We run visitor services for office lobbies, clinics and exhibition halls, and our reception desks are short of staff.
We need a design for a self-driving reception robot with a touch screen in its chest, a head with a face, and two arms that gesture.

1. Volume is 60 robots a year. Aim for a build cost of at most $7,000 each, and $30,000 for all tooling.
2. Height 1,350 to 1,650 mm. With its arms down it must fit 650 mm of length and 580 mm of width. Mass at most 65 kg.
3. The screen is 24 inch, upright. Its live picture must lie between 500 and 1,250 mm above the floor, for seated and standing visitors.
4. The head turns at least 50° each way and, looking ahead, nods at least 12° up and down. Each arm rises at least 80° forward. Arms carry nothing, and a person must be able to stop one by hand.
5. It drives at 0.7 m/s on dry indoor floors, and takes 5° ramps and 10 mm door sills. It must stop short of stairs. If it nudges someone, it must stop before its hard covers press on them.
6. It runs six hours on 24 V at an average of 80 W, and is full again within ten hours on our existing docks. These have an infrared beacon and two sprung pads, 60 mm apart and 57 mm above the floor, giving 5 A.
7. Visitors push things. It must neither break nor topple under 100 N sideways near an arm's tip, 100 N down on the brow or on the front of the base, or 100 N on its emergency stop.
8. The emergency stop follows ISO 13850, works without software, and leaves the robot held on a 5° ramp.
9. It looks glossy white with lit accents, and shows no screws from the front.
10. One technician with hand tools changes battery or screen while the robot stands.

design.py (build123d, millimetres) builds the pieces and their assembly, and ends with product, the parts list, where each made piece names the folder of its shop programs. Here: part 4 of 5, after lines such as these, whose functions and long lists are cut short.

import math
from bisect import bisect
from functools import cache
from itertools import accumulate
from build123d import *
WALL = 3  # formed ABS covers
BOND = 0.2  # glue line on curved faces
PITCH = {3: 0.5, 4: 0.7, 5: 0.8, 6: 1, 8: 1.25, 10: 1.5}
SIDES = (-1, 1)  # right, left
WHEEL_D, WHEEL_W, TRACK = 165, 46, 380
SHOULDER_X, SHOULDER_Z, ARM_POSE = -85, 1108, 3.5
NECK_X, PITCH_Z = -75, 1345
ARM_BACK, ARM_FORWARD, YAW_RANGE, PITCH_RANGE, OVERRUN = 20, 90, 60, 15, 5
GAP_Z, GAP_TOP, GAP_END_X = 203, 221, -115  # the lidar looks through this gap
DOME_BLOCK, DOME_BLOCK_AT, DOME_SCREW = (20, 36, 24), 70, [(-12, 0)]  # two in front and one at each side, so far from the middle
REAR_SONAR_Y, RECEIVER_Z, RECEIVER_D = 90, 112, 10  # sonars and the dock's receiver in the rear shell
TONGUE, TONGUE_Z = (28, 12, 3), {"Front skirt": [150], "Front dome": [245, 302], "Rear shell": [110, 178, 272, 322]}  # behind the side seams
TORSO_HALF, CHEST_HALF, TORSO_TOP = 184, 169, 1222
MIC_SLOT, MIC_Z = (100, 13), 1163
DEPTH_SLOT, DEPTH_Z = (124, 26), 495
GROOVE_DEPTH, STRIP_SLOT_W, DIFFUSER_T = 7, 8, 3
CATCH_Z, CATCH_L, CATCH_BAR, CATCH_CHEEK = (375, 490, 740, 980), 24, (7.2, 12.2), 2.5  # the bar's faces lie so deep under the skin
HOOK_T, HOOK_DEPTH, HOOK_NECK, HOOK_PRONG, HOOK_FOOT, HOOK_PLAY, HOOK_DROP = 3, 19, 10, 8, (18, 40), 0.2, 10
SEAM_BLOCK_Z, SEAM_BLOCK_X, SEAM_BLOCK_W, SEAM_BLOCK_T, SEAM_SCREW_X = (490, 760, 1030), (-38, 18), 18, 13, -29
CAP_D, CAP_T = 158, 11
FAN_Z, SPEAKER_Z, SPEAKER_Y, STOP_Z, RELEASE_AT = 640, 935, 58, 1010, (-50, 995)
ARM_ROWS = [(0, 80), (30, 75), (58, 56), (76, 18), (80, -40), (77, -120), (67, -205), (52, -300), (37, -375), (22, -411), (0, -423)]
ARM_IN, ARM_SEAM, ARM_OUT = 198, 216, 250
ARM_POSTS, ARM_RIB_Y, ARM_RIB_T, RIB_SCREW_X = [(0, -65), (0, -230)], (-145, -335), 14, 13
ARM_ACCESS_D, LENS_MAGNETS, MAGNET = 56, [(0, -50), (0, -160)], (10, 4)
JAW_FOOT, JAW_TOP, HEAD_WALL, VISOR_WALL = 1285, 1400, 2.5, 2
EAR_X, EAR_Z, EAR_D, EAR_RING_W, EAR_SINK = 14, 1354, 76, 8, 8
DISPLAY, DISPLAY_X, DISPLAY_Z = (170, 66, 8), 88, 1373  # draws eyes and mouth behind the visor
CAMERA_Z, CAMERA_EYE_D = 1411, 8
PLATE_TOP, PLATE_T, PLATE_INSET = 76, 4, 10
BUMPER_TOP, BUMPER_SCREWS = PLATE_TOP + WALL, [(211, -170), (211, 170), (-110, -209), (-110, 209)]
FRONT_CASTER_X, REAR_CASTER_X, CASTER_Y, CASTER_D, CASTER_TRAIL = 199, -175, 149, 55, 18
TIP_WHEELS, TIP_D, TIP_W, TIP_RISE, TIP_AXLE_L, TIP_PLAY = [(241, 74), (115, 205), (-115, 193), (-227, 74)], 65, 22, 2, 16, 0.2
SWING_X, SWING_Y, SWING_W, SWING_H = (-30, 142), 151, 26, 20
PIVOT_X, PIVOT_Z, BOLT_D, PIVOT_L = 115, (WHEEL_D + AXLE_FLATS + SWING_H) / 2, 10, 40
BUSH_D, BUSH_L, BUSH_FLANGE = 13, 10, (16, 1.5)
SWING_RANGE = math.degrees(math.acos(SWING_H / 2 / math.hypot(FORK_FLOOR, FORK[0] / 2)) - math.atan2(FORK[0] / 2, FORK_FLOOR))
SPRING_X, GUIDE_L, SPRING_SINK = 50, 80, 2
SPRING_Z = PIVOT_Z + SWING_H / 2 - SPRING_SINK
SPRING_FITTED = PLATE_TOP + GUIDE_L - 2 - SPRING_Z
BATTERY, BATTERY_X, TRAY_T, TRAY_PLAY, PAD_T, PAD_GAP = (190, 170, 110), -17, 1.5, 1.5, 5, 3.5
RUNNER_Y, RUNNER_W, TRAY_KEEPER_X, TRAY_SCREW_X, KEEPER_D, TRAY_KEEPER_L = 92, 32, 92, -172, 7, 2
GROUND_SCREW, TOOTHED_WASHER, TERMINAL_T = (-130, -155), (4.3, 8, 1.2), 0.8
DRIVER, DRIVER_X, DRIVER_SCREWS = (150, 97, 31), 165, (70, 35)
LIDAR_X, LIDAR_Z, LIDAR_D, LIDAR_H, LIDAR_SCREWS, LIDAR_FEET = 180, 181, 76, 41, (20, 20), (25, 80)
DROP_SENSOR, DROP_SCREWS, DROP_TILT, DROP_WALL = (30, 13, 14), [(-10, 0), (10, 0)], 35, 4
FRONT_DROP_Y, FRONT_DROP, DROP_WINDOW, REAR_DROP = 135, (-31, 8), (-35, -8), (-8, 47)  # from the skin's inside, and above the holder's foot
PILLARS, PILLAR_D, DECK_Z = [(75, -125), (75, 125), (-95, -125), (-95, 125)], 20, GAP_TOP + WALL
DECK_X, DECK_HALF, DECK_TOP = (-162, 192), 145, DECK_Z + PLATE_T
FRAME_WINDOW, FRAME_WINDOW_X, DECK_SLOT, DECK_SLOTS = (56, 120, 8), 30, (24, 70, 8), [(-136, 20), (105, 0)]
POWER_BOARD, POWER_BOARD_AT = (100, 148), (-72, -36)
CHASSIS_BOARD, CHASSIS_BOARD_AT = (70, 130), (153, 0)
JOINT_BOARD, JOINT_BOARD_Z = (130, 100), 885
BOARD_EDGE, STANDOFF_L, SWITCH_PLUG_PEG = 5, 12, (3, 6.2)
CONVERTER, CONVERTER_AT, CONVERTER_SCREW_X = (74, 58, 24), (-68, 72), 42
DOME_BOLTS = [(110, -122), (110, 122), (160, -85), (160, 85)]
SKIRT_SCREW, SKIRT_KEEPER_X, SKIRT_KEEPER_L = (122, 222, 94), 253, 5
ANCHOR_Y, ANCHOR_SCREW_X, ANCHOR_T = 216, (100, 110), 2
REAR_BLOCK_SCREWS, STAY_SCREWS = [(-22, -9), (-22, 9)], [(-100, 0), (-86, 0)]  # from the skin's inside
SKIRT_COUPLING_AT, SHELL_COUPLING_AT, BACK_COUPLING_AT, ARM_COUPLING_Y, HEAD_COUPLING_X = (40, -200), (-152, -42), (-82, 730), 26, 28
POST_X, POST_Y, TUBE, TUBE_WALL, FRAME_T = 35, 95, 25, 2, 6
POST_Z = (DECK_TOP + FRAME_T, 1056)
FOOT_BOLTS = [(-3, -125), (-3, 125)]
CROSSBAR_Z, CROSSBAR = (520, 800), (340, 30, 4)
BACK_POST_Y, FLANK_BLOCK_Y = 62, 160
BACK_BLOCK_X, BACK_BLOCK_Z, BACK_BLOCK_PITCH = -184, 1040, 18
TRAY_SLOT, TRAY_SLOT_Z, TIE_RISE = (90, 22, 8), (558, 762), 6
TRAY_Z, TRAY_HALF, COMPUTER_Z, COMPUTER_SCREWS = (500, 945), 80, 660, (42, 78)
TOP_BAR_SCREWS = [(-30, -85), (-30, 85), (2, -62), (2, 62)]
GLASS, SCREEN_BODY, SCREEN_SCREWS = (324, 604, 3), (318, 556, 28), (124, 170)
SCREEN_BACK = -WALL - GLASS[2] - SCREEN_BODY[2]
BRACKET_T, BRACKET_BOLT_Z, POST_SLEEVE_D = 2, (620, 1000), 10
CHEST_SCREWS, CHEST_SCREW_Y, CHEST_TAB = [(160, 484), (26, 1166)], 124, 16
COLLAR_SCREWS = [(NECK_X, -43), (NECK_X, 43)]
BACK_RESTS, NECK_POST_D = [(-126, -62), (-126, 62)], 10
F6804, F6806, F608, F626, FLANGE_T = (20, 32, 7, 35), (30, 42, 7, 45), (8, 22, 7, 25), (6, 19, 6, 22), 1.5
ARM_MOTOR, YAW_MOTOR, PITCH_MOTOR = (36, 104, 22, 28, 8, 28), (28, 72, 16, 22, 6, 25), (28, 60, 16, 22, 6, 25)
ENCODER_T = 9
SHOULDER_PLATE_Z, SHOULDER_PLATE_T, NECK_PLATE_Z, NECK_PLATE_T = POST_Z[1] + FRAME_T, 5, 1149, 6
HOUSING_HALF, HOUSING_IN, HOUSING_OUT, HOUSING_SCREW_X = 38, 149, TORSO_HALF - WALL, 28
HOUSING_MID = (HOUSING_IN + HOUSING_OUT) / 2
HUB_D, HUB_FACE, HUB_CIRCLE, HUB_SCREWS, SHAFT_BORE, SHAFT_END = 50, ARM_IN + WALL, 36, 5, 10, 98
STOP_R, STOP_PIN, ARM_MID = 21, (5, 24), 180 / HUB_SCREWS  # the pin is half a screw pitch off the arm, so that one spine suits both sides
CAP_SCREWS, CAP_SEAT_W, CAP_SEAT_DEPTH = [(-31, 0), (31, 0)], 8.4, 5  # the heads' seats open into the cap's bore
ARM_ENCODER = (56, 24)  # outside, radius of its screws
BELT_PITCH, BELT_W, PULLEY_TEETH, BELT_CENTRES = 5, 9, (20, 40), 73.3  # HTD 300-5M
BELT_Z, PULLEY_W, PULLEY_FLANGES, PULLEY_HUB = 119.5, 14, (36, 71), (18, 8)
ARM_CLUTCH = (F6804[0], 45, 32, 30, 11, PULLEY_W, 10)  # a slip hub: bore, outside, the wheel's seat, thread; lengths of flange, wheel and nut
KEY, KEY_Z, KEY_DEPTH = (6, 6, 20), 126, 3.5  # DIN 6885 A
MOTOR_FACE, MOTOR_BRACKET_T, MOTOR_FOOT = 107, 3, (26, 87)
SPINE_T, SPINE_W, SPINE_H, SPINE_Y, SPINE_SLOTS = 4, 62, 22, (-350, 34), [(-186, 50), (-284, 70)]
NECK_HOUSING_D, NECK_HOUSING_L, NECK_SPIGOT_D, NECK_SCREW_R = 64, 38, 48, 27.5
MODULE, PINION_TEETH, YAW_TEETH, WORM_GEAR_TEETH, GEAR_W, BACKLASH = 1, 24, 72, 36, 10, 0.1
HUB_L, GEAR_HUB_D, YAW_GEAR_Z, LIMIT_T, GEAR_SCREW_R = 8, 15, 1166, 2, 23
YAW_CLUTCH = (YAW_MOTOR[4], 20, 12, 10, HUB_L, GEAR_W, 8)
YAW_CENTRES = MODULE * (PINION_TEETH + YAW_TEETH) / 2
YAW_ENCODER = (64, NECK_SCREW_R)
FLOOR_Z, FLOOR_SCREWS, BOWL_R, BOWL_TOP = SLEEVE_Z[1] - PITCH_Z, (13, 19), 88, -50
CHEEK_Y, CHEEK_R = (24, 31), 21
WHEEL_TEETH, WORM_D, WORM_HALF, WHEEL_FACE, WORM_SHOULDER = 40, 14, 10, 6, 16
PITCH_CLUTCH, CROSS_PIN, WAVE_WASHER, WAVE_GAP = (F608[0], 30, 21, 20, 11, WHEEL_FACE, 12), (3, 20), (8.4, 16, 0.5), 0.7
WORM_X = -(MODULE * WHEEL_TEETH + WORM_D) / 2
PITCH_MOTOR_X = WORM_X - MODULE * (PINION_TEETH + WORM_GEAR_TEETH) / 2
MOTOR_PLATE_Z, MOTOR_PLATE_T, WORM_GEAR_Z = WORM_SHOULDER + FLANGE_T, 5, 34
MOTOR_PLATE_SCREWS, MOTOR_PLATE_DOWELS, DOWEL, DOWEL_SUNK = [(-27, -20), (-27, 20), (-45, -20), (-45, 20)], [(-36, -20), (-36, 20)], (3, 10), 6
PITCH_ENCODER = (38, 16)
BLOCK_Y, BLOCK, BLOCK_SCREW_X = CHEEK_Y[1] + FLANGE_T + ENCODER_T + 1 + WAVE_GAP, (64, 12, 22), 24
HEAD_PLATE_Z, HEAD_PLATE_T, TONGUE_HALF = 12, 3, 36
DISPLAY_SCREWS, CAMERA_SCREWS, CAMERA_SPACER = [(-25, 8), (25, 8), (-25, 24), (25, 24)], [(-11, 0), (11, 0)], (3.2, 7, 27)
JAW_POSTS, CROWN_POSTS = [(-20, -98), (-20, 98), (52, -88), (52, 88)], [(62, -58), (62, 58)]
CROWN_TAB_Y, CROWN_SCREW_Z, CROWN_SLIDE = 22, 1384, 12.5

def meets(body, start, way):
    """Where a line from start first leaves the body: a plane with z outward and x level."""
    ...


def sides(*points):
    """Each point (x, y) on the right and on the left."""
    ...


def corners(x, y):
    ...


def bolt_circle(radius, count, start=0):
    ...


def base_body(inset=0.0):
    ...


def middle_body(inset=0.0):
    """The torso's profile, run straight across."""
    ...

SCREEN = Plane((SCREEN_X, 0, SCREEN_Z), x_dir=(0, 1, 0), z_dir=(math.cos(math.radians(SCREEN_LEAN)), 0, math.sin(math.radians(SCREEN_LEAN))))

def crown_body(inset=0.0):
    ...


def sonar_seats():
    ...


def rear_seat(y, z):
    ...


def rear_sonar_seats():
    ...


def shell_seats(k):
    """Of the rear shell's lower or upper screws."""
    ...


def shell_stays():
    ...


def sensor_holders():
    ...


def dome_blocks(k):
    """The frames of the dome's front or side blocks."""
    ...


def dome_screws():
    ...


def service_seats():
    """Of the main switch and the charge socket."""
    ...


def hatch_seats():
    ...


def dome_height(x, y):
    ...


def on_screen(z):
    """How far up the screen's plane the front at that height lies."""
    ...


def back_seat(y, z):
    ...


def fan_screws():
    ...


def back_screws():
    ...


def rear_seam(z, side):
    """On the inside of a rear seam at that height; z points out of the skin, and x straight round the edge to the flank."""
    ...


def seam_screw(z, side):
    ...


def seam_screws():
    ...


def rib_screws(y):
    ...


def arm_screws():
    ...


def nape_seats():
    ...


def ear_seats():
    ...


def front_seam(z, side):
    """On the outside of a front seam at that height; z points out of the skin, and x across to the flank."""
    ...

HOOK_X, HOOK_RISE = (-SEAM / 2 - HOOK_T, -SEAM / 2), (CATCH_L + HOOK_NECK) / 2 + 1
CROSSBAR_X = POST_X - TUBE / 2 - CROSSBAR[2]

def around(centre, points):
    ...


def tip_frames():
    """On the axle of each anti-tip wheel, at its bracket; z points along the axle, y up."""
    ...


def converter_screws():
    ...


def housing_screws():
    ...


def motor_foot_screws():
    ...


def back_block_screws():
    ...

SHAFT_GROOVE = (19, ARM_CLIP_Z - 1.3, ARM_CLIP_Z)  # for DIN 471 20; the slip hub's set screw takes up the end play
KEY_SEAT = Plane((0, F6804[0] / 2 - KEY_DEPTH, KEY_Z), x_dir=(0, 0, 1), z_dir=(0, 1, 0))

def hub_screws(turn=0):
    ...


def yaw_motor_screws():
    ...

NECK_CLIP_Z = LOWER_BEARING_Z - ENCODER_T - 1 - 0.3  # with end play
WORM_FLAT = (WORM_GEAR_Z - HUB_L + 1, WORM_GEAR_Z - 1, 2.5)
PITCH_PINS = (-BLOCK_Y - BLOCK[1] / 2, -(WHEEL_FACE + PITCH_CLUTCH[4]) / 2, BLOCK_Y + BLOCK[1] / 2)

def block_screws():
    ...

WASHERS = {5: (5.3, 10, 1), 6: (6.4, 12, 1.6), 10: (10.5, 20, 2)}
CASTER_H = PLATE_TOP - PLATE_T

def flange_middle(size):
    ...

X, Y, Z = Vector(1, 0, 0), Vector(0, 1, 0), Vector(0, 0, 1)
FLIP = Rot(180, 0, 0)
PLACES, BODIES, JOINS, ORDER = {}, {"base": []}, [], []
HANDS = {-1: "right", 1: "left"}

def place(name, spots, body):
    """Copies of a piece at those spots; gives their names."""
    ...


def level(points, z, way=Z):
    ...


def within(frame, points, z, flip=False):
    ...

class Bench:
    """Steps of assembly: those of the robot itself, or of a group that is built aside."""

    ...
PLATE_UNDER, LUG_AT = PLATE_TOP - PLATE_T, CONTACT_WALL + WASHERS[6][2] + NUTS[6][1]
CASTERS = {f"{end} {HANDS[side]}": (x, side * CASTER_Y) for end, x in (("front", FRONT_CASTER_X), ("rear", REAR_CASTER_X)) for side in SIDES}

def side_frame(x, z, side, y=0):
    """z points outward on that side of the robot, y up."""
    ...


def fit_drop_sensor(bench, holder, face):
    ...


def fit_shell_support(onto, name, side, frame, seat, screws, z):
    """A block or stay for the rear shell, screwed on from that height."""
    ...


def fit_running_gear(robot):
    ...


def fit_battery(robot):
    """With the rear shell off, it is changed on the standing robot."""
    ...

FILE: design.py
def fit_base_electrics(robot):
    robot.put("Tray keeper", level(sides((TRAY_KEEPER_X, RUNNER_Y)), PLATE_TOP), Z, 12)
    for name, z in (("Toothed washer", PLATE_TOP), ("Ring terminal", PLATE_TOP + TOOTHED_WASHER[2])):
        robot.put(name, Pos(*GROUND_SCREW, z), Z, 10)
    robot.screws("Button", 4, 6, level([GROUND_SCREW], PLATE_TOP + TOOTHED_WASHER[2] + TERMINAL_T))
    robot.put("Wheel driver", Pos(DRIVER_X, 0, PLATE_TOP), Z, 40)
    robot.screws("Button", 4, 8, level(around((DRIVER_X, 0), corners(*DRIVER_SCREWS)), PLATE_TOP + 3))
    bench = Bench("lidar")
    bench.put("Lidar bracket", Pos(LIDAR_X, 0, PLATE_TOP), Z, 10)
    bench.put("Lidar", Pos(LIDAR_X, 0, LIDAR_Z), Z, 10)
    bench.screws("Button", 3, 6, level(around((LIDAR_X, 0), corners(*LIDAR_SCREWS)), LIDAR_Z - TRAY_T, -Z))
    robot.take(bench, Z, 120)
    robot.screws("Button", 4, 6, level(around((LIDAR_X, 0), corners(*LIDAR_FEET)), PLATE_TOP + TRAY_T))
    robot.put("Pillar", level(PILLARS, PLATE_TOP), Z, 130)
    robot.screws("Cap", 8, 20, level(PILLARS, PLATE_UNDER, -Z))
    bench = Bench("deck")
    deck = bench.put("Deck", Pos(0, 0, DECK_Z), Z, 10)
    bench.board("Power board", POWER_BOARD, Pos(*POWER_BOARD_AT, DECK_Z), deck)
    bench.board("Chassis board", CHASSIS_BOARD, Pos(*CHASSIS_BOARD_AT, DECK_Z), deck)
    bench.put("Converter", Pos(*CONVERTER_AT, DECK_TOP), Z, 30)
    bench.screws("Button", 4, 8, level(converter_screws(), DECK_TOP + 3))
    bench.put("Deck edging", [Pos(x, y, DECK_Z) for x, y in DECK_SLOTS], Z, 12)
    bench.put("Sonar coupling", shell_coupling(), Z, 20, on=deck)
    for side, frame, seat in zip(SIDES, shell_stays(), shell_seats(1)):
        fit_shell_support(bench, "Shell stay", side, frame, seat, STAY_SCREWS, DECK_Z)
    robot.take(bench, Z, 40)
    robot.screws("Cap", 8, 20, level(PILLARS[2:], DECK_TOP))


def facing_front(x, z=0, way=1):
    return Plane((x, 0, z), x_dir=Y * way, z_dir=X * way).location


def shell_coupling():
    """Behind the hatch. The leads of a coupling run along its x."""
    return Pos(*SHELL_COUPLING_AT, DECK_TOP)


def skirt_coupling():
    """Under the skirt's ledge, where a hand reaches it from behind."""
    return Pos(*SKIRT_COUPLING_AT, GAP_Z - WALL) * FLIP


def back_coupling():
    seat = back_seat(*BACK_COUPLING_AT).offset(-WALL - BOND / 4)
    return Plane(seat.origin, x_dir=seat.y_dir, z_dir=-seat.z_dir).location


def arm_frame(side):
    return shoulder_frame(side) * Rot(0, 0, -side * ARM_POSE)


def arm_coupling(side):
    """Under the lens."""
    return arm_frame(side) * Pos(0, ARM_COUPLING_Y, HUB_FACE + SPINE_T)


def head_coupling():
    return HEAD * Pos(HEAD_COUPLING_X, 0, FLOOR_Z + 6)


def fit_frame(robot):
    front = CROSSBAR_X + CROSSBAR[2]
    bench = Bench("frame")
    foot = bench.put("Frame foot", Pos(0, 0, DECK_TOP), Z, 10)
    posts = bench.put("Frame post", [Pos(POST_X, side * POST_Y, POST_Z[0]) for side in SIDES], Z, 20, on=foot, by="weld")
    bars = [*bench.put("Crossbar", [facing_front(CROSSBAR_X, z) for z in CROSSBAR_Z], -X, 20), bench.put("Top bar", Pos(0, 0, POST_Z[1]), Z, 20)]
    JOINS.extend([bar, post, "weld"] for bar in bars for post in posts)
    for side, post in zip(SIDES, posts):
        bench.put("Post sleeve", [Plane((POST_X, side * (POST_Y - TUBE / 2), z), z_dir=Y * side) for z in BRACKET_BOLT_Z], None, 30, on=post, by="weld")
    robot.take(bench, Z, 80)
    for bar, z in zip(bars, CROSSBAR_Z):
        robot.put("Cable tie", [facing_front(CROSSBAR_X, z, -1) * Pos(side * POST_Y, 0) for side in SIDES], -X, 20, on=bar)
    robot.screws("Cap", 8, 25, level(PILLARS[:2], POST_Z[0]))
    robot.screws("Cap", 8, 20, level(FOOT_BOLTS, POST_Z[0]))
    robot.nuts(8, level(FOOT_BOLTS, DECK_Z, -Z))
    bench = Bench("computers")
    tray = bench.put("Computer tray", facing_front(front), X, 10)
    bench.board("Joint board", JOINT_BOARD, facing_front(front + 2, JOINT_BOARD_Z, -1), tray)
    bench.put("Tray edging", [facing_front(front, z) for z in TRAY_SLOT_Z], X, 12)
    bench.put("Navigation computer", facing_front(front + 2, COMPUTER_Z), X, 20)
    bench.put("Host computer", facing_front(front, COMPUTER_Z, -1), -X, 20)
    bench.screws("Button", 4, 10, within(facing_front(front, COMPUTER_Z, -1), corners(*COMPUTER_SCREWS), 2))
    robot.take(bench, X, 80)
    for k, (name, z) in enumerate(zip(("Lower back post", "Upper back post"), CROSSBAR_Z)):
        for side in SIDES:
            bench = Bench(f"{name.lower()}, {HANDS[side]}")
            post = bench.put(name, Pos(CROSSBAR_X, side * BACK_POST_Y, z), Z, 10)
            bench.inserts(4, [Plane((CROSSBAR_X, side * BACK_POST_Y, z), z_dir=X), back_seat(side * BACK_POST_Y, z).offset(-WALL)], post)
            robot.take(bench, -X, 40)
            robot.screws("Button", 4, 12, Plane((front + 2, side * BACK_POST_Y, z), z_dir=X))


def shoulder_frame(side):
    return side_frame(SHOULDER_X, SHOULDER_Z, side)


def shaft_frame(side):
    return shoulder_frame(side) * Rot(0, 0, -side * (ARM_POSE - ARM_MID))


def motor_frame(side):
    return shoulder_frame(side) * Pos(side * BELT_CENTRES, 0)


def radial(frame, r, z):
    """A set screw's top, that far along the frame's x."""
    return frame * Plane((r, 0, z), z_dir=X).location


def fit_shoulders(robot):
    bench = Bench("shoulders")
    bench.put("Shoulder plate", Pos(0, 0, SHOULDER_PLATE_Z), Z, 10)
    for side in SIDES:
        aside = Bench(f"back block, {HANDS[side]}")
        block = aside.put("Back block", Pos(BACK_BLOCK_X, side * BACK_POST_Y, SHOULDER_PLATE_Z), Z, 10)
        aside.inserts(4, level([p for p in back_block_screws() if p[1] * side > 0], SHOULDER_PLATE_Z) + [back_seat(side * BACK_POST_Y, BACK_BLOCK_Z).offset(-WALL)], block)
        bench.take(aside, -Z, 40)
    bench.screws("Button", 4, 12, level(back_block_screws(), SHOULDER_PLATE_Z + SHOULDER_PLATE_T))
    for side in SIDES:
        hand, out = HANDS[side], Y * side
        fixed, shaft, motor, arm, rotor = shoulder_frame(side), shaft_frame(side), motor_frame(side), f"{hand} arm", f"{hand} shoulder motor"
        spindle = Bench(f"{hand} shoulder shaft", arm)
        hub = spindle.put("Shoulder shaft", shaft, out, 10)
        spindle.put("Stop pin", shaft * Pos(0, -STOP_R, HUB_FACE - 0.2 - STOP_PIN[1]), out, 26, on=hub, by="press")
        # The tight bearing is pressed onto the shaft by its inner ring, and then slides into the housing.
        JOINS.append([spindle.bearing("F6804", fixed * Pos(0, 0, HOUSING_OUT), arm, "base", -out, 90)[1], hub, "press"])
        joint, inner = Bench(f"{hand} shoulder"), fixed * Pos(0, 0, HOUSING_IN) * FLIP
        joint.put("Shoulder housing", fixed * Pos(0, 0, HOUSING_OUT), out, 10)
        joint.take(spindle, out, 90)
        joint.bearing("F6804", inner, arm, travel=65)
        _, ring = joint.unit([("Shoulder encoder", inner, None), ("Shoulder encoder ring", inner * Pos(0, 0, FLANGE_T), arm)], -out, 60)
        JOINS.append([ring, hub, "glue"])
        joint.screws("Button", 3, 16, within(inner, sides((0, ARM_ENCODER[1])), ENCODER_T))
        joint.put("Key", shaft * KEY_SEAT.location, None, 15, arm)
        seat, clutch = shaft * Plane((0, 0, BELT_Z), x_dir=Y, z_dir=-Z).location, Bench(f"{hand} slip hub", arm)
        for name in ("Arm slip hub", "Shoulder pulley", "Arm slip nut"):
            clutch.put(name, seat, None, 30)
        joint.take(clutch, -out, 45)
        joint.screws("Set", 4, 10, radial(seat, KEY_SEAT.origin.Y + KEY[1] + 10, flange_middle(ARM_CLUTCH)), arm)
        joint.put("Circlip 20", shaft * Pos(0, 0, SHAFT_GROOVE[2] - 1.2), -out, 10, arm, on=hub, by="snap")
        bench.take(joint, Z, 30)
        drive, face = Bench(f"{hand} shoulder drive"), motor * Pos(0, 0, MOTOR_FACE)
        drive.put("Motor bracket", face, out, 10)
        drive.unit([("Shoulder motor", face, None), ("Shoulder motor shaft", face, rotor)], -out, 35)
        drive.screws("Button", 3, 8, within(face, bolt_circle(ARM_MOTOR[3] / 2, 4, 45), MOTOR_BRACKET_T))
        drive.put("Motor pulley", motor * Pos(0, 0, BELT_Z), out, 30, rotor)
        drive.screws("Set", 4, 5, radial(motor, ARM_MOTOR[4] / 2 + 4.5, BELT_Z + (PULLEY_W + PULLEY_HUB[1]) / 2), rotor)
        bench.take(drive, Z, 80)
        # The belt is endless: it is looped over the shaft's inner end while the motor bracket is loose
        bench.steps.append({"put": place("Belt", fixed * Rot(0, 0, 90 + 90 * side) * Pos(0, 0, BELT_Z), "base"), "in_place": "wound"})
    bench.screws("Cap", 5, 16, level(housing_screws(), SHOULDER_PLATE_Z, -Z))
    bench.screws("Button", 5, 8, level(motor_foot_screws(), SHOULDER_PLATE_Z + SHOULDER_PLATE_T + MOTOR_BRACKET_T))
    robot.take(bench, Z, 30)
    robot.screws("Cap", 6, 12, level(TOP_BAR_SCREWS, SHOULDER_PLATE_Z + SHOULDER_PLATE_T))


NECK, HEAD = Pos(NECK_X, 0, 0), Pos(NECK_X, 0, PITCH_Z)
MESH = Rot(0, 0, 180 / PINION_TEETH)  # a gap of the pinion faces its gear


def fit_neck(robot):
    top = NECK_PLATE_Z + NECK_PLATE_T
    sleeve = Bench("neck sleeve", "neck")
    shaft = sleeve.put("Neck sleeve", NECK, Z, 10)
    sleeve.put("Limit plate", NECK * Pos(0, 0, YAW_GEAR_Z + GEAR_W), -Z, 95)
    sleeve.put("Yaw gear", NECK * Pos(0, 0, YAW_GEAR_Z), -Z, 95)
    sleeve.screws("Cap", 4, 20, within(NECK, bolt_circle(GEAR_SCREW_R, 3), YAW_GEAR_Z, True))
    JOINS.append([sleeve.bearing("F6806", NECK * Pos(0, 0, top), "neck", "base", -Z, 70)[1], shaft, "press"])
    bench, under = Bench("neck"), NECK * Pos(0, 0, NECK_PLATE_Z - NECK_HOUSING_L) * FLIP
    bench.put("Neck plate", Pos(0, 0, NECK_PLATE_Z), Z, 10)
    bench.put("Neck housing", NECK * Pos(0, 0, NECK_PLATE_Z), -Z, 15)
    bench.screws("Cap", 4, 12, within(NECK, bolt_circle(NECK_SCREW_R, 4, 45), top))
    motor = NECK * Pos(YAW_CENTRES, 0, NECK_PLATE_Z)
    bench.unit([("Yaw motor", motor, None), ("Yaw motor shaft", motor * MESH, "yaw motor")], -Z, 70)
    bench.screws("Button", 3, 10, level(yaw_motor_screws(), top))
    bench.take(sleeve, Z, 70)
    bench.bearing("F6806", under, "neck", travel=30)
    _, ring = bench.unit([("Yaw encoder", under, None), ("Yaw encoder ring", under * Pos(0, 0, FLANGE_T), "neck")], -Z, 25)
    JOINS.append([ring, shaft, "glue"])
    bench.screws("Button", 3, 16, within(under, sides((0, YAW_ENCODER[1])), ENCODER_T))
    bench.put("Circlip 30", NECK * Pos(0, 0, NECK_CLIP_Z - 1.5), -Z, 10, "neck", on=shaft, by="snap")
    seat, clutch = NECK * Pos(YAW_CENTRES, 0, YAW_GEAR_Z + GEAR_W / 2) * MESH, Bench("yaw slip hub", "yaw motor")
    for name, z in (("Yaw slip hub", 0), ("Yaw pinion", -GEAR_W / 2), ("Yaw slip nut", 0)):
        clutch.put(name, seat * Pos(0, 0, z), Z, 25)
    bench.take(clutch, Z, 30)
    bench.screws("Set", 4, 8, radial(seat, YAW_MOTOR[4] / 2 + 7.5, flange_middle(YAW_CLUTCH)), "yaw motor")
    bench.put("Neck post", level(COLLAR_SCREWS + BACK_RESTS, top), Z, 30)
    bench.screws("Cap", 5, 16, level(COLLAR_SCREWS + BACK_RESTS, NECK_PLATE_Z, -Z))
    robot.take(bench, Z, 90)
    robot.screws("Cap", 5, 16, level(housing_screws(), top))


def behind_chest(z, gap):
    """A plane just inside the chest panel, behind the slot at that height."""
    return meets(middle_body(WALL), SCREEN.from_local_coords((0, on_screen(z), -150)), SCREEN.z_dir).offset(-gap)


def fit_screen_brackets(robot):
    for side in SIDES:
        robot.put(f"{HANDS[side].title()} screen bracket", SCREEN, Y * side, 30)
    seats = [Plane((POST_X, side * (POST_Y + TUBE / 2 + BRACKET_T), z), z_dir=Y * side) for side in SIDES for z in BRACKET_BOLT_Z]
    robot.put("Washer M5", seats, None, 10)
    robot.screws("Cap", 5, 12, [seat.offset(WASHERS[5][2]) for seat in seats])


def fit_chest(robot):
    """Screen and chest panel come from the front, with flanks, collar, head and arms in place. The panel drops into the flanks' catches; both are screwed through the open back."""
    robot.put("Screen", SCREEN, X, 120)
    robot.screws("Button", 4, 8, within(SCREEN.location, corners(*SCREEN_SCREWS), SCREEN_BACK - BRACKET_T, True))
    bench = Bench("chest")
    panel = bench.put("Chest panel", SCREEN, X, 10)
    for side in SIDES:
        for name, (x, z) in zip(("Lower chest block", "Upper chest block"), CHEST_SCREWS):
            block = bench.put(name, Pos(x, side * CHEST_SCREW_Y, z), -X, 40, on=panel)
            bench.inserts(4, Plane((x, side * CHEST_SCREW_Y, z), z_dir=-X), block)
    for name, z, depth, gap in (("Microphone array", MIC_Z, 9, 0.45), ("Depth camera", DEPTH_Z, 26, 0.15)):
        seat = behind_chest(z, gap + depth)
        bench.put(name, seat, -seat.z_dir, 30, on=panel)
    for name, heights in (("Lower seam hook", CATCH_Z[:2]), ("Upper seam hook", CATCH_Z[2:])):
        bench.put(name, [front_seam(z + HOOK_RISE, side) for z in heights for side in SIDES], -X, 40, on=panel)
    robot.lead_in(bench, (0, 0, HOOK_DROP), (320, 0, 0))
    robot.screws("Flange", 4, 10, [Plane((x - BRACKET_T, side * CHEST_SCREW_Y, z), z_dir=-X) for x, z in CHEST_SCREWS for side in SIDES])


def fit_tongues(bench, cover, way):
    """Along both side seams of a cover that lies that way from them."""
    for side in SIDES:
        for z in TONGUE_Z[cover.rpartition("-")[0]]:
            seat = meets(base_body(WALL), (0, 0, z), Y * side).offset(-BOND / 2)
            bench.put("Seam tongue", Plane(seat.origin, x_dir=seat.x_dir * -side * way, z_dir=seat.z_dir), -seat.z_dir, 15, on=cover)


def fit_dome(robot):
    bench = Bench("dome")
    floor = bench.put("Dome floor", Pos(0, 0, GAP_TOP), Z, 10)
    for side, spot in zip(SIDES, sensor_holders()):
        aside = Bench(f"front drop sensor, {HANDS[side]}")
        aside.put("Sensor holder", spot, Z, 10, on=floor)
        fit_drop_sensor(aside, spot, FRONT_DROP)
        bench.take(aside, Z, 20)
    cover = Bench("dome cover")
    dome = cover.put("Front dome", Pos(), Z, 10)
    fit_tongues(cover, dome, 1)
    for k, name in enumerate(("Front dome block", "Side dome block")):
        for frame in dome_blocks(k):
            cover.inserts(4, within(frame, DOME_SCREW, 0, True), cover.put(name, frame, -Z, 30, on=dome))
    bench.take(cover, Z, 40)
    bench.screws("Flange", 4, 10, level(dome_screws(), GAP_TOP, -Z))
    robot.take(bench, X, 300)
    robot.screws("Button", 4, 12, level(DOME_BOLTS, DECK_TOP))
    robot.nuts(4, level(DOME_BOLTS, GAP_TOP, -Z))


def fit_base_front(robot):
    """The skirt slides under its keeper, and is screwed from behind, past the wheels."""
    bench, (x, y, z) = Bench("base front"), SKIRT_SCREW
    skirt = bench.put("Front skirt", Pos(), Z, 10)
    bench.put("Front skirt block", Pos(SKIRT_KEEPER_X, 0, BUMPER_TOP), -X, 40, on=skirt)
    for side in SIDES:
        block = bench.put(f"{HANDS[side].title()} skirt block", Pos(x, side * y, z), Y * -side, 40, on=skirt)
        bench.inserts(4, Plane((x, side * y, z), z_dir=-X), block)
    fit_tongues(bench, skirt, 1)
    for seat in sonar_seats():
        bench.put("Sonar", seat, -seat.z_dir, 20, on=skirt)
    bench.put("Sonar coupling", skirt_coupling(), None, 20, on=skirt)
    robot.take(bench, X, 300)
    robot.screws("Flange", 4, 10, level(sides((x - ANCHOR_T, y)), z, -X))


def fit_torso_covers(robot):
    for side in SIDES:
        hand, out, floor = HANDS[side].title(), Y * side, TORSO_HALF - GROOVE_DEPTH + BOND / 2
        bench = Bench(f"{HANDS[side]} flank")
        flank = bench.put(f"{hand} flank", Pos(), out, 10)
        diffuser = bench.put("Diffuser", Plane.XZ.offset(-side * floor - DIFFUSER_T * (side > 0)), out, 15, on=flank)
        bench.put("Flank light", Plane.XZ.offset(-side * (floor - 1)), -out, 15, on=diffuser)
        for z in CROSSBAR_Z:
            block = bench.put("Flank block", Pos(CROSSBAR_X + CROSSBAR[2], side * FLANK_BLOCK_Y, z) * Rot(90 - 90 * side, 0, 0), -out, 30, on=flank)
            bench.inserts(4, Plane((CROSSBAR_X + CROSSBAR[2], side * FLANK_BLOCK_Y, z), z_dir=-X), block)
        for name, heights in (("Lower seam catch", CATCH_Z[:3]), ("Upper seam catch", CATCH_Z[3:])):
            bench.put(name, [front_seam(z, side) for z in heights], -out, 30, on=flank)
        for name, z in zip(("Lower seam block", "Middle seam block", "Upper seam block"), SEAM_BLOCK_Z):
            bench.inserts(4, seam_screw(z, side).offset(-WALL - 2 * BOND), bench.put(name, rear_seam(z, side), -out, 30, on=flank))
        robot.take(bench, out, 90)
        robot.screws("Flange", 4, 10, [Plane((CROSSBAR_X, side * FLANK_BLOCK_Y, z), z_dir=-X) for z in CROSSBAR_Z])
        robot.put("Shoulder cap", shoulder_frame(side) * Pos(0, 0, TORSO_HALF), out, 30)
        robot.screws("Cap", 4, 16, within(shoulder_frame(side), CAP_SCREWS, TORSO_HALF + CAP_T - CAP_SEAT_DEPTH))
    robot.put("Collar", Pos(), Z, 100)
    robot.screws("Cap", 4, 16, level(COLLAR_SCREWS, TORSO_TOP + 4))


def fit_back(robot):
    bench, stop = Bench("back"), back_seat(0, STOP_Z)
    cover = bench.put("Back cover", Pos(), -X, 10)
    for side in SIDES:
        seat = back_seat(side * SPEAKER_Y, SPEAKER_Z).offset(-WALL - 24.05)
        bench.put("Speaker", seat, -seat.z_dir, 30, on=cover)
    seat = back_seat(0, FAN_Z).offset(-WALL - 15.02)
    bench.put("Fan", seat, -seat.z_dir, 30)
    bench.screws("Button", 4, 25, [spot.offset(0.04) for spot in fan_screws()])
    bench.nuts(4, within(seat.location, corners(25, 25), 0, True))
    bench.put("Stop button", stop.offset(0.05), None, 40)
    bench.put("Button nut", stop.offset(-WALL - 0.03).reverse(), None, 40)
    bench.put("Release button", back_seat(*RELEASE_AT).offset(0.05), None, 40)
    bench.put("Socket nut", back_seat(*RELEASE_AT).offset(-WALL - 0.03).reverse(), None, 35)
    bench.put("Back coupling", back_coupling(), None, 20, on=cover)
    robot.take(bench, -X, 260)
    robot.screws("Button", 4, 10, back_screws())
    robot.screws("Flange", 4, 10, seam_screws())


def fit_base_rear(robot):
    bench = Bench("base rear")
    shell = bench.put("Rear shell", Pos(), Z, 10)
    fit_tongues(bench, shell, -1)
    for side in SIDES:
        bench.put(f"{HANDS[side].title()} gap liner", Pos(), Y * -side, 30, on=shell)
    for name, seat in zip(("Dock receiver", "Sonar", "Sonar"), (rear_seat(0, RECEIVER_Z), *rear_sonar_seats())):
        bench.put(name, seat, -seat.z_dir, 20, on=shell)
    for name, seat in zip(("Lower hatch tab", "Upper hatch tab"), hatch_seats()):
        tab = bench.put(name, seat, -seat.z_dir, 20, on=shell)
        bench.inserts(4, seat.offset(-WALL - 2 * BOND), tab)
    for name, nut, seat in zip(("Main switch", "Charge socket"), ("Switch nut", "Socket nut"), service_seats()):
        bench.put(name, seat.offset(0.1), None, 25)
        bench.put(nut, seat.offset(-WALL - 0.1).reverse(), None, 22)
    robot.take(bench, -X, 300)
    robot.screws("Flange", 4, 10, shell_seats(0) + shell_seats(1))
    robot.put("Hatch", Pos(), -X, 80)
    robot.screws("Button", 4, 10, [seat.offset(0.05) for seat in hatch_seats()])


def fit_arm(robot, side):
    """Posts and ribs are screwed to the spine first, so that they need no jig; the outer shell is cemented onto them and to the inner shell's rim, which closes the box."""
    out, body, arm = Y * side, f"{HANDS[side]} arm", arm_frame(side)
    at = lambda z, inward=False: arm * Pos(0, 0, z) * Rot(0, 180 * inward, 0)
    lit = Bench(f"{body}'s outer shell", body)
    outer = lit.put("Arm outer shell", at(ARM_SEAM), out, 10)
    lit.put("Arm light", at(ARM_OUT - WALL - 2), -out, 40, on=outer)
    lit.put("Arm ring", at(ARM_OUT + BOND / 2), out, 10, on=outer)
    holders = lit.put("Magnet", within(arm, LENS_MAGNETS, ARM_OUT + BOND / 2), out, 10, on=outer)
    bench = Bench(body, body)
    spine = bench.put("Arm spine", at(HUB_FACE), out, 10)
    bench.put("Arm coupling", arm_coupling(side), out, 10, on=spine)
    for k, spot in enumerate(within(arm, ARM_POSTS, HUB_FACE + SPINE_T), 1):
        aside = Bench(f"{body}'s post {k}", body)
        aside.inserts(4, spot * FLIP, aside.put("Arm post", spot, out, 10, on=outer))
        bench.take(aside, out, 20)
    ribs = []
    for name, y in zip(("Upper arm rib", "Lower arm rib"), ARM_RIB_Y):
        aside = Bench(f"{name.lower()}, {HANDS[side]}", body)
        ribs.append(aside.put(name, at(ARM_SEAM), out, 10, on=outer))
        aside.inserts(4, within(arm, rib_screws(y), HUB_FACE + SPINE_T, True), ribs[-1])
        bench.take(aside, out, 30)
    inner = bench.put("Arm inner shell", at(ARM_SEAM, True), -out, 25, on=outer)
    JOINS.extend([rib, inner, "glue"] for rib in ribs)
    bench.screws("Button", 4, 16, within(arm, arm_screws(), ARM_IN - 0.1, True))
    bench.put("Screw cover", within(arm, arm_screws()[1:], ARM_IN - BOND / 2, True), None, 10, on=inner)  # the top head stays hidden behind the shoulder cap
    bench.take(lit, out, 40)
    robot.take(bench, out, 20)
    robot.screws("Cap", 4, 12, within(shaft_frame(side), hub_screws(), HUB_FACE + SPINE_T), body)
    bench = Bench(f"{HANDS[side]} lens", body)  # it lifts off with a suction cup, and bares the arm's screws and its coupling
    lens = bench.put("Arm lens", at(ARM_OUT + BOND), out, 10)
    magnets = bench.put("Magnet", within(arm, LENS_MAGNETS, ARM_OUT + BOND / 2 + MAGNET[1]), -out, 15, on=lens)
    JOINS.extend([magnet, holder, "magnet"] for magnet, holder in zip(magnets, holders))
    robot.take(bench, out, 15)

def fit_head(robot):
    axle, worm, motor = HEAD * side_frame(0, 0, 1), HEAD * Pos(WORM_X, 0, 0), HEAD * Pos(PITCH_MOTOR_X, 0, MOTOR_PLATE_Z)
    cheeks = {side: HEAD * side_frame(0, 0, side, CHEEK_Y[1]) for side in SIDES}
    drive = Bench("pitch drive", "neck")
    plate = drive.put("Motor plate", HEAD * Pos(0, 0, MOTOR_PLATE_Z), Z, 10)
    JOINS.append([drive.bearing("F626", worm * Pos(0, 0, MOTOR_PLATE_Z) * FLIP, "worm")[0], plate, "press"])
    drive.unit([("Pitch motor", motor, None), ("Pitch motor shaft", motor * MESH, "pitch motor")], -Z, 35)
    drive.screws("Button", 3, 10, within(motor, bolt_circle(PITCH_MOTOR[3] / 2, 4, 45), MOTOR_PLATE_T))
    works = Bench("pitch joint", "neck")
    bracket = works.put("Neck bracket", HEAD, Z, 10)
    works.inserts(3, within(HEAD, MOTOR_PLATE_SCREWS, MOTOR_PLATE_Z) + within(cheeks[1], sides((0, PITCH_ENCODER[1])), 0), bracket)
    works.put("Head coupling", head_coupling(), Z, 40, on=bracket)
    works.put("Dowel", within(HEAD, MOTOR_PLATE_DOWELS, MOTOR_PLATE_Z - DOWEL_SUNK), Z, 15, on=bracket, by="press")
    _, ring = works.bearing("F626", worm * Pos(0, 0, -MOTOR_PLATE_Z), "worm")
    works.put("Worm", worm, Z, 50, "worm", on=ring, by="press")
    works.take(drive, Z, 70)
    works.screws("Button", 3, 10, within(HEAD, MOTOR_PLATE_SCREWS, MOTOR_PLATE_Z + MOTOR_PLATE_T))
    works.put("Worm gear", worm * Pos(0, 0, WORM_GEAR_Z), Z, 25, "worm")
    works.screws("Set", 4, 5, radial(worm, WORM_FLAT[2] + 5, WORM_GEAR_Z - HUB_L / 2), "worm")
    pinion = HEAD * Pos(PITCH_MOTOR_X, 0, WORM_GEAR_Z) * MESH
    works.put("Pinion", pinion, Z, 30, "pitch motor")
    works.screws("Set", 4, 5, radial(pinion, PITCH_MOTOR[4] / 2 + 4.5, -HUB_L / 2), "pitch motor")
    for side in SIDES:
        works.bearing("F608", cheeks[side], "head")
    clutch = Bench("slip hub", "head")
    clutch.put("Slip hub", axle, Y, 10)
    clutch.put("Worm wheel", axle, Y, 25)
    clutch.put("Slip nut", axle, Y, 20)
    works.take(clutch, X, 50)
    # The right block, pinned on first, is the shaft's shoulder and handle; the wave washers take up the printed cheeks' width.
    pins = within(HEAD, [(0, y) for y in PITCH_PINS], -CROSS_PIN[1] / 2)
    washers = {side: HEAD * side_frame(0, 0, side, BLOCK_Y - WAVE_GAP) for side in SIDES}
    spindle = Bench("pitch shaft", "head")
    shaft = spindle.put("Pitch shaft", axle, Y, 10)
    pinned = [spindle.put("Pitch block", HEAD * Pos(0, PITCH_PINS[0], 0), -Y, 20), "Slip hub-1"]
    driven = [spindle.put("Cross pin", pins[0], Z, 30, on=shaft, by="press")]
    spindle.put("Wave washer", washers[-1], Y, 110)
    spindle.put("Pitch spacer", cheeks[-1] * Pos(0, 0, FLANGE_T), Y, 110)
    works.take(spindle, -Y, 115)
    driven.append(works.put("Cross pin", pins[1], Z, 30, "head", on=shaft, by="press"))
    _, ring = works.unit([("Pitch encoder", cheeks[1], None), ("Pitch encoder ring", cheeks[1] * Pos(0, 0, FLANGE_T), "head")], Y, 30)
    JOINS.append([ring, shaft, "glue"])
    works.screws("Button", 3, 16, within(cheeks[1], sides((0, PITCH_ENCODER[1])), ENCODER_T))
    works.put("Wave washer", washers[1], Y, 20, "head")
    pinned.append(works.put("Pitch block", HEAD * Pos(0, PITCH_PINS[2], 0), Y, 20, "head"))
    driven.append(works.put("Cross pin", pins[2], Z, 30, "head", on=shaft, by="press"))
    JOINS.extend([pin, part, "press"] for pin, part in zip(driven, pinned))
    plate_top = HEAD_PLATE_Z + HEAD_PLATE_T
    face, lens = (HEAD * facing_front(DISPLAY_X, z - PITCH_Z) for z in (DISPLAY_Z, CAMERA_Z))
    carrier = Bench("face", "head")
    carrier.put("Head plate", HEAD, Z, 10)
    carrier.put("Face display", face, X, 20)
    carrier.screws("Button", 3, 8, within(face, DISPLAY_SCREWS, -HEAD_PLATE_T, True))
    carrier.put("Camera spacer", within(lens, CAMERA_SCREWS, 0), X, 20)
    carrier.put("Face camera", lens * Pos(0, 0, CAMERA_SPACER[2]), X, 20)
    carrier.screws("Button", 3, 35, within(lens, CAMERA_SCREWS, -HEAD_PLATE_T, True))
    works.take(carrier, Z, 60)
    works.screws("Button", 4, 10, within(HEAD, block_screws(), plate_top), "head")
    bench = Bench("head", "head")
    jaw = bench.put("Jaw", HEAD, Z, 10)
    bench.inserts(4, within(HEAD, JAW_POSTS, HEAD_PLATE_Z), jaw)
    for seat in ear_seats():
        floor = HEAD * seat.offset(-EAR_SINK).location
        light = bench.put("Ear light", floor, None, 20, on=jaw)
        bench.put("Ear ring", floor * Pos(0, 0, 2), None, 20, on=light)
        bench.put("Ear cap", floor, None, 20, on=jaw)
    for name in ("Visor", "Rear window"):
        bench.put(name, HEAD, Z, 100, on=jaw)
    bench.take(works, Z, 160)
    bench.screws("Button", 4, 10, within(HEAD, JAW_POSTS, plate_top))
    robot.take(bench, Z, 30)
    robot.screws("Cap", 4, 16, within(HEAD, corners(*FLOOR_SCREWS), FLOOR_Z + 6), "neck")
    bench = Bench("crown", "head")
    crown = bench.put("Crown", HEAD, Z, 10)
    bench.inserts(3, [HEAD * seat.offset(-VISOR_WALL - 2 * BOND).location for seat in nape_seats()], crown)
    robot.lead_in(bench, (CROWN_SLIDE, 0, 0), (0, 0, 80))
    robot.screws("Button", 3, 8, [HEAD * seat.location for seat in nape_seats()], "head")


def fit_robot():
    robot = Bench()
    for stage in (fit_running_gear, fit_base_electrics, fit_frame, fit_shoulders, fit_neck, fit_dome, fit_screen_brackets, fit_torso_covers, fit_head):
        stage(robot)
    for side in SIDES:
        fit_arm(robot, side)
    for stage in (fit_chest, fit_back, fit_base_front, fit_battery, fit_base_rear):  # all that comes off the standing robot for service
        stage(robot)


# ================================================================ Pieces
WHITE, GREY, GLOW, SMOKED, STEEL_PAINT = "white paint", "#a9adb3 paint", "#a8ecff plastic", "#101014 plastic", "dark grey paint"
MADE = {
    ("ABS", WHITE): "Front skirt, Front dome, Rear shell, Hatch, Chest panel, Right flank, Left flank, Back cover, Arm inner shell, Arm outer shell",
    ("ABS", GREY): "Bumper",
    ("ABS", "white plastic"): "Front skirt block, Right skirt block, Left skirt block, Sensor holder, Seam tongue, Lower hatch tab, Upper hatch tab, Flank block, "
                              "Lower chest block, Upper chest block, Lower back post, Upper back post, Back block, Arm post, Upper arm rib, Lower arm rib, Front dome block, Side dome block, "
                              "Lower seam catch, Upper seam catch, Lower seam hook, Upper seam hook, Lower seam block, Middle seam block, Upper seam block",
    ("PA12", WHITE): "Collar, Shoulder cap, Jaw, Crown, Right gap liner, Left gap liner",
    ("PA12", GREY): "Ear cap",
    ("PA12", "#202226 paint"): "Neck bracket",
    ("PA12", "white plastic"): "Contact block, Rear skirt block, Shell stay",
    ("acrylic", GLOW): "Diffuser, Arm ring, Ear ring",
    ("acrylic", SMOKED): "Visor, Rear window",
    ("acrylic", "#b4b9c0 plastic"): "Arm lens",
    ("acetal (POM)", "white plastic"): "Yaw gear",
    ("mild steel S235", STEEL_PAINT): "Chassis plate, Deck, Frame foot, Frame post, Crossbar, Top bar",
    ("mild steel S235", "zinc steel"): "Pillar, Neck post, Tip bracket",
    ("steel DC01", "zinc steel"): "Battery tray, Battery strap, Lidar bracket, Skirt anchor, Limit plate",
    ("steel C45", "blackened steel"): "Shoulder shaft, Pitch shaft, Pinion, Yaw pinion, Worm",
    ("spring steel", "steel"): "Wheel spring",
    ("aluminium 6061-T6", "aluminium"): "Swing arm, Pivot fork, Axle clamp, Shoulder plate, Shoulder housing, Neck plate, Neck housing, Neck sleeve, Pitch block, Motor plate",
    ("aluminium 5052-H32", "aluminium"): "Computer tray, Left screen bracket, Right screen bracket, Motor bracket, Head plate, Arm spine",
    ("aluminium 5052-H32", WHITE): "Dome floor",
    ("phosphor bronze", "bronze"): "Worm wheel",
    ("brass C360", "brass"): "Charging contact, Worm gear",
    ("FR4", "green plastic"): "Power board, Chassis board, Joint board",
}
STANDARDS = {"Cap screw": "ISO4762", "Button screw": "ISO7380", "Set screw": "ISO4026", "Lock nut": "ISO10511", "Nut": "ISO4032", "Washer": "ISO7089"}


def thread(m, start, end, male=False, pitch=None):
    return {"male": male, "d": m, "pitch": pitch or PITCH[m], "from": list(start), "to": list(end)}


def tapped_at(m, points, z0, z1):
    return [thread(m, (x, y, z0), (x, y, z1)) for x, y in points]


def bought(what, finish, material, grams, threads=None):
    return {"bought": what, "finish": finish, "material": material, "grams": grams, **({"threads": threads} if threads else {})}


def gearmotor(name, size, rating, grams):
    what = f"DC gear motor {size[0]} mm 24 V {rating}"
    return {name: bought(what, "steel", "steel", grams, tapped_at(3, bolt_circle(size[3] / 2, 4, 45), 0, -7)), f"{name} shaft": bought(what, "steel", "steel", size[4] ** 2 // 4)}


def encoder(name, bearing, grams):
    what = f"absolute magnetic ring encoder, bore {bearing[0]}, 5 V, 14 bit"
    return {name: bought(what, "black plastic", "PA6", grams), f"{name} ring": bought(what, "steel", "steel", bearing[0] // 2)}


def ball_bearing(name, size, grams):
    return {f"Bearing {name} {ring}": bought(f"flanged ball bearing {name}-2RS {size[0]} x {size[1]} x {size[2]}", "steel", "bearing steel", grams * share) for ring, share in (("outer", 0.6), ("inner", 0.4))}


def slip_hub(hub, nut, size, torque, grams, set_screw=True):
    bore, outside, _, screw, _, width, length = size
    span, middle = ((0, 0, width / 2), (0, 0, width / 2 + length)), flange_middle(size)
    return {hub: bought(f"slip hub {outside} mm, bore {bore}, set to {torque} N m", "blackened steel", "steel", grams[0],
                        [thread(screw, *span, True, 1)] + [thread(4, (outside / 2, 0, middle), (bore / 2, 0, middle))] * set_screw),
            nut: bought(f"self-locking adjusting nut M{screw} x 1 for the slip hub, with lining and disc spring", "blackened steel", "steel", grams[1], [thread(screw, *span, False, 1)])}


def shoulder_screw(length, grams):
    return bought(f"shoulder screw ISO 7379 {BOLT_D} x {length}, M8, class 12.9", "blackened steel", "steel", grams, [thread(8, (0, 0, 0), (0, 0, -13), True)])


def keeper(length):
    return bought(f"pan head screw with shoulder DIN 923 M5 x {length}", "zinc steel", "steel", 4, [thread(5, (0, 0, 0), (0, 0, -7), True)])


def coupling(poles):
    return bought(f"in-line connector pair, {poles} poles, keyed and latching", "white plastic", "PA6", poles / 2)


def bought_pieces():
    black, caster = "black plastic", "stem swivel caster 55 mm, M10"
    hub = "brushless hub motor 6.5 inch 24 V 100 W 5 N m with encoder and spring-applied 4 N m brake"
    hub_screw = [(r, 0, (PULLEY_W + PULLEY_HUB[1]) / 2) for r in (PULLEY_HUB[0] / 2, ARM_MOTOR[4] / 2)]
    return {
        "Insert M3": {"bought": "INSERT M3x6"}, "Insert M4": {"bought": "INSERT M4x8"}, "Standoff": {"bought": f"STANDOFF M3x{STANDOFF_L}"},
        "Magnet": {"bought": "MAGNET {}x{}".format(*MAGNET)}, "Stop pin": bought("hardened dowel pin ISO 8734 {} x {}".format(*STOP_PIN), "steel", "bearing steel", 3.7),
        "Circlip 20": bought("circlip DIN 471 20 x 1.2", "blackened steel", "spring steel", 1.4),
        "Circlip 30": {**bought("circlip DIN 471 30 x 1.5", "blackened steel", "spring steel", 3.3), "flexible": True},
        "Guide bolt": shoulder_screw(GUIDE_L, 64), "Pivot bolt": shoulder_screw(PIVOT_L, 40), "Tray keeper": keeper(TRAY_KEEPER_L), "Skirt keeper": keeper(SKIRT_KEEPER_L),
        "Tip axle": shoulder_screw(TIP_AXLE_L, 24), "Tip wheel": bought(f"anti-tip wheel {TIP_D} x {TIP_W}, plain bore {BOLT_D}", black, "PA6", 60),
        "Bay edging": bought("edge grommet strip for 4 mm sheet, self-adhesive", "black rubber", "rubber EPDM", 1),
        "Pivot bush": bought(f"oiled sintered bronze flange bush ISO 2795 {BOLT_D} x {BUSH_D} x {BUSH_L}", "bronze", "sintered bronze", 4),
        "Flange screw M4x10": bought("button head screw with flange ISO 7380-2 M4 x 10", "blackened steel", "steel", 1.6, [thread(4, (0, 0, 0), (0, 0, -10), True)]),
        "Stud": {"bought": "STUD M4x10"}, "Dowel": {"bought": "ISO2338 {}x{}".format(*DOWEL)}, "Wave washer": {"bought": "DIN137 M8"},
        "Cross pin": bought("coiled pin ISO 8750 {} x {}".format(*CROSS_PIN), "steel", "steel", 0.9), "Key": bought("parallel key DIN 6885 A {} x {} x {}".format(*KEY), "steel", "steel", 5),
        "Post sleeve": bought("round coupling nut M5 x 25, plain steel", STEEL_PAINT, "mild steel S235", 12, tapped_at(5, [(0, 0)], TUBE, 0)),
        **slip_hub("Slip hub", "Slip nut", PITCH_CLUTCH, 5, (80, 25), set_screw=False),
        **slip_hub("Arm slip hub", "Arm slip nut", ARM_CLUTCH, 9, (185, 55)), **slip_hub("Yaw slip hub", "Yaw slip nut", YAW_CLUTCH, 1.2, (27, 11)),
        "Sonar coupling": coupling(5), "Back coupling": coupling(14), "Arm coupling": coupling(3), "Head coupling": coupling(16),
        "Deck edging": bought("edge grommet strip for 4 mm sheet", "black rubber", "rubber EPDM", 2), "Tray edging": bought("edge grommet strip for 2 mm sheet", "black rubber", "rubber EPDM", 2),
        "Cable tie": bought("cable tie on a self-adhesive mount 19 x 19", black, "PA6", 1), "Pitch spacer": bought("round spacer 8.1 x 12 x 10", "steel", "steel", 5),
        "Toothed washer": bought("serrated lock washer DIN 6798 A 4.3", "zinc steel", "spring steel", 0.2), "Ring terminal": bought("crimp ring terminal M4, 2.5 mm2, tinned", "zinc steel", "copper", 0.8),
        "Ring terminal M6": bought("crimp ring terminal M6, 2.5 mm2, tinned", "zinc steel", "copper", 1.2),
        "Screw cover": bought("cover cap 10 x 3.1 for an M4 button head", "white plastic", "PA6", 0.1),
        "Grommet": bought("rubber grommet for a 12 mm hole", "black rubber", "rubber EPDM", 1), "Battery pad": bought("self-adhesive foam strip 24 x 5", "black rubber", "foam", 2),
        **ball_bearing("F6804", F6804, 20), **ball_bearing("F6806", F6806, 28), **ball_bearing("F608", F608, 13), **ball_bearing("F626", F626, 9),
        "Hub motor stator": bought(hub, "steel", "steel", 1850), "Hub motor wheel": bought(hub, "black rubber", "aluminium", 1400),
        "Caster stem": bought(caster, "zinc steel", "steel", 45, [thread(10, (0, 0, CASTER_H), (0, 0, CASTER_H + 22), True)]),
        "Caster fork": bought(caster, "zinc steel", "steel", 65), "Caster wheel": bought(caster, "grey plastic", "PA6", 55),
        **gearmotor("Shoulder motor", ARM_MOTOR, "15 rpm 2.7 N m 1.2 A", 460), **gearmotor("Yaw motor", YAW_MOTOR, "30 rpm 0.6 N m 0.5 A", 180), **gearmotor("Pitch motor", PITCH_MOTOR, "300 rpm 0.15 N m 0.6 A", 150),
        **encoder("Shoulder encoder", F6804, 20), **encoder("Yaw encoder", F6806, 24), **encoder("Pitch encoder", F608, 10),
        "Motor pulley": bought(f"timing pulley HTD 5M, {PULLEY_TEETH[0]} teeth, bore {ARM_MOTOR[4]} with flat", "aluminium", "aluminium", 30, [thread(4, *hub_screw)]),
        "Shoulder pulley": bought(f"timing pulley HTD 5M, {PULLEY_TEETH[1]} teeth, bore {ARM_CLUTCH[2]}, without hub", "aluminium", "aluminium", 88),
        "Belt": bought("timing belt HTD 300-5M-9", "black rubber", "rubber CR", 11),
        "Battery": bought("lithium iron phosphate battery 24 V 20 Ah with protection board, thermistor and SMBus gauge", black, "ABS", 5200),
        "Fuse holder": bought("in-line blade fuse holder with fuse 32 V 20 A", black, "PA6", 15),
        "Wheel driver": bought("two-channel servo driver 24 V 2 x 10 A, RS-232", "#22262c paint", "aluminium", 430),
        "Converter": bought("DC converter 24 V to 12 V 6 A and 5 V 5 A", "aluminium", "aluminium", 260),
        "Host computer": bought("box computer 12 V 12 W with two RS-232 ports, audio amplifier and wireless", "#22262c paint", "aluminium", 520),
        "Navigation computer": bought("navigation computer 12 V 10 W", "#22262c paint", "aluminium", 480, tapped_at(4, corners(*COMPUTER_SCREWS), 0, 6)),
        "Screen": bought("open-frame touch monitor 23.8 inch 12 V 24 W", "#10204a plastic", "glass", 5000, tapped_at(4, corners(*SCREEN_SCREWS), SCREEN_BACK, SCREEN_BACK + 8)),
        "Lidar": bought("2D lidar 25 m 5 V 2.5 W", black, "PC", 190, tapped_at(3, corners(*LIDAR_SCREWS), 0, 6)),
        "Sonar": bought("ultrasonic sensor 40 kHz 5 V, I2C", black, "ABS", 12), "Dock receiver": bought("infrared receiver for the dock's beacon 5 V", black, "ABS", 4),
        "Contact edge": bought("safety contact edge 25 x 20, switching at 4 mm with 8 mm of overtravel, with 8.2 kohm end resistor, bent to order", "#a9adb3 rubber", "rubber EPDM", 220),
        "Drop sensor": bought("time-of-flight distance sensor 5 V, 100 Hz, 3 degree beam, pulse output", black, "ABS", 6, tapped_at(3, DROP_SCREWS, 0, 8)),
        "Depth camera": bought("depth camera USB 5 V 2.5 W", black, "ABS", 180), "Microphone array": bought("four-microphone array USB 5 V", black, "ABS", 25),
        "Face camera": bought("camera module 2 MP USB 5 V", black, "ABS", 18, tapped_at(3, CAMERA_SCREWS, 0, 8)), "Camera spacer": bought("round spacer {} x {} x {}".format(*CAMERA_SPACER), black, "PA6", 1),
        "Face display": bought("bar display 7 inch USB 5 V 2 W with a hub port", "#10204a plastic", "glass", 130, tapped_at(3, DISPLAY_SCREWS, 0, 6)),
        "Speaker": bought("enclosed speaker 4 ohm 5 W", black, "ABS", 85), "Fan": bought("fan 60 x 15 12 V 1.2 W", black, "PBT", 35),
        "Flank light": bought("flexible LED strip 5 V 3 W", GLOW, "polyimide", 12), "Arm light": bought("flexible LED strip 5 V 2.5 W", GLOW, "polyimide", 14),
        "Ear light": bought("LED ring 75 mm 5 V 0.8 W", GLOW, "FR4", 5),
        "Stop button": bought("emergency stop button 22 mm, latching, 2 NC, 24 V 3 A", "red plastic", "PA6", 45, [thread(22, (0, 0, 0), (0, 0, -16), True, 1.5)]),
        "Release button": bought("push button 16 mm, momentary, 2 NO, 24 V 3 A", black, "PA6", 12, [thread(16, (0, 0, 0), (0, 0, -12), True, 1)]),
        "Button nut": bought("panel nut M22 x 1.5", black, "PA6", 1, [thread(22, (0, 0, 0), (0, 0, 3), False, 1.5)]),
        "Main switch": bought("main switch 20 mm 24 V 20 A", black, "PA6", 12, [thread(20, (0, 0, 0), (0, 0, -12), True, 1)]),
        "Switch nut": bought("panel nut M20 x 1", black, "PA6", 1, [thread(20, (0, 0, 0), (0, 0, 3), False, 1)]),
        "Charge socket": bought("socket GX16, 2 poles, 5 A", "chrome", "zinc", 14, [thread(16, (0, 0, 0), (0, 0, -10), True, 1)]),
        "Socket nut": bought("panel nut M16 x 1", "chrome", "brass", 3, [thread(16, (0, 0, 0), (0, 0, 3), False, 1)]),
    }


def pieces():
    made = {name: {"folder": name.lower().replace(" ", "_"), "material": material, "finish": finish} for (material, finish), names in MADE.items() for name in names.split(", ")}
    standard = {name: {"bought": f"{STANDARDS[kind]} {size}"} for name in PLACES for kind, _, size in [name.rpartition(" ")] if kind in STANDARDS}
    return {**made, **standard, **bought_pieces()}


# ================================================================ Motion
def hinge(name, on, moves, at, axis, **more):
    return {"name": name, "type": "hinge", "on": on, "moves": moves, "at": list(at), "axis": list(axis), **more}


def joints():
    found = []
    for side, hand in HANDS.items():
        found += [hinge(f"{hand} suspension", "base", f"{hand} swing arm", (PIVOT_X, side * SWING_Y, PIVOT_Z), Y, range=[-SWING_RANGE, SWING_RANGE]),
                  hinge(f"{hand} wheel", f"{hand} swing arm", f"{hand} wheel", (0, side * TRACK / 2, WHEEL_D / 2), Y),
                  hinge(f"{hand} shoulder", "base", f"{hand} arm", (SHOULDER_X, side * HOUSING_MID, SHOULDER_Z), -Y, range=[-ARM_BACK - ARM_POSE, ARM_FORWARD - ARM_POSE]),
                  hinge(f"{hand} shoulder motor", "base", f"{hand} shoulder motor", (SHOULDER_X - BELT_CENTRES, side * MOTOR_FACE, SHOULDER_Z), -Y)]
    for name, (x, y) in CASTERS.items():
        found += [hinge(f"{name} swivel", "base", f"{name} fork", (x, y, CASTER_H - 5), Z),
                  hinge(f"{name} roller", f"{name} fork", f"{name} roller", (x - CASTER_TRAIL, y, CASTER_D / 2), Y)]
    found += [hinge(f"anti-tip wheel {k}", "base", f"anti-tip wheel {k}", (frame * Pos(0, 0, TIP_AXLE_L / 2)).position, Y) for k, frame in enumerate(tip_frames(), 1)]
    return found + [hinge("head yaw", "base", "neck", (NECK_X, 0, NECK_PLATE_Z), Z, range=[-YAW_RANGE, YAW_RANGE]),
                    hinge("yaw motor", "base", "yaw motor", (NECK_X + YAW_CENTRES, 0, NECK_PLATE_Z), Z),
                    hinge("head pitch", "neck", "head", (NECK_X, 0, PITCH_Z), Y, range=[-PITCH_RANGE, PITCH_RANGE]),
                    hinge("worm", "neck", "worm", (NECK_X + WORM_X, 0, PITCH_Z), Z),
                    hinge("pitch motor", "neck", "pitch motor", (NECK_X + PITCH_MOTOR_X, 0, PITCH_Z + MOTOR_PLATE_Z), Z)]


def couples():
    belts = [{"follows": f"{hand} shoulder motor", "drive": f"{hand} shoulder", "between": [f"Motor pulley-{k}", f"Shoulder pulley-{k}"], "belt": f"Belt-{k}"} for k, hand in enumerate(HANDS.values(), 1)]
    return belts + [{"follows": "yaw motor", "drive": "head yaw", "ratio": -YAW_TEETH / PINION_TEETH, "between": ["Yaw pinion-1", "Yaw gear-1"]},
                    {"follows": "worm", "drive": "head pitch", "ratio": -WHEEL_TEETH, "between": ["Worm-1", "Worm wheel-1"]},
                    {"follows": "pitch motor", "drive": "worm", "ratio": -WORM_GEAR_TEETH / PINION_TEETH, "between": ["Pinion-1", "Worm gear-1"]}]


def drives():
    found = [{"joint": "head yaw", "by": ["Yaw motor-1", "Yaw motor shaft-1"], "rated": 1.5, "peak": 3, "speed": 60},
             {"joint": "head pitch", "by": ["Pitch motor-1", "Pitch motor shaft-1"], "rated": 2.5, "peak": 4, "speed": 30}]
    for k, hand in enumerate(HANDS.values(), 1):
        found += [{"joint": f"{hand} wheel", "by": [f"Hub motor stator-{k}", f"Hub motor wheel-{k}"], "rated": 5, "peak": 10, "speed": 486, "brake": True},
                  {"joint": f"{hand} shoulder", "by": [f"Shoulder motor-{k}", f"Shoulder motor shaft-{k}"], "rated": 5, "peak": 8, "speed": 45}]
    return found


def springs():
    return [{"copy": f"Wheel spring-{k}", "from": [f"{hand} swing arm", [SPRING_X, side * SWING_Y, SPRING_Z]], "to": ["base", [SPRING_X, side * SWING_Y, SPRING_Z + SPRING_FITTED]]}
            for k, (side, hand) in enumerate(HANDS.items(), 1)]


def hand_loads():
    """A visitor's hand on the arm, the brow, the stop button and the dome."""
    tip = arm_frame(-1) * Pos(0, ARM_ROWS[-3][1], ARM_SEAM)
    pushes = [("Arm outer shell-1", tip.position, -Y), ("Crown-1", meets(crown_body(), (120, 0, 60), Z).origin + HEAD.position, -Z),
              ("Stop button-1", back_seat(0, STOP_Z).origin, -back_seat(0, STOP_Z).z_dir), ("Front dome-1", Vector(240, 0, dome_height(240, 0)), -Z)]
    return [{"on": copy, "newtons": 100, "at": list(at), "way": list(way)} for copy, at, way in pushes]


def stops():
    return [{"joint": f"{hand} suspension", "at": way * SWING_RANGE, "between": [f"Swing arm-{k}", f"Pivot fork-{k}"]} for k, hand in enumerate(HANDS.values(), 1) for way in SIDES]


# ================================================================ Cables, all of them
def cable(d, *corners, finish="black rubber", bend=3.3):
    """Straight runs through the corners, joined by bends of so many diameters' radius; a body's name among them carries the corners that follow it."""
    body, stops, through = "base", [], []
    for corner in corners:
        if isinstance(corner, str):
            body = corner
        else:
            stops.append((body, Vector(corner)))
    for k, (body, point) in enumerate(stops):
        runs = [run for run in (point - stops[max(k - 1, 0)][1], stops[min(k + 1, len(stops) - 1)][1] - point) if run.length]
        back = bend * d * math.tan(math.radians(runs[0].get_angle(runs[-1])) / 2)
        for run, way in zip(runs, SIDES):
            through.append([body, [round(c, 1) for c in point + run.normalized() * way * max(back, 3) * (len(runs) - 1)], [round(c, 3) for c in run.normalized()]])
    return {"d": d, "finish": finish, "through": through}


def deck_plug(centre, spot, top):
    """Up out of a plug on the deck, to that height."""
    x, y = around(centre, [spot])[0]
    return (x, y, DECK_Z + STANDOFF_L + 1.6), (x, y, top)
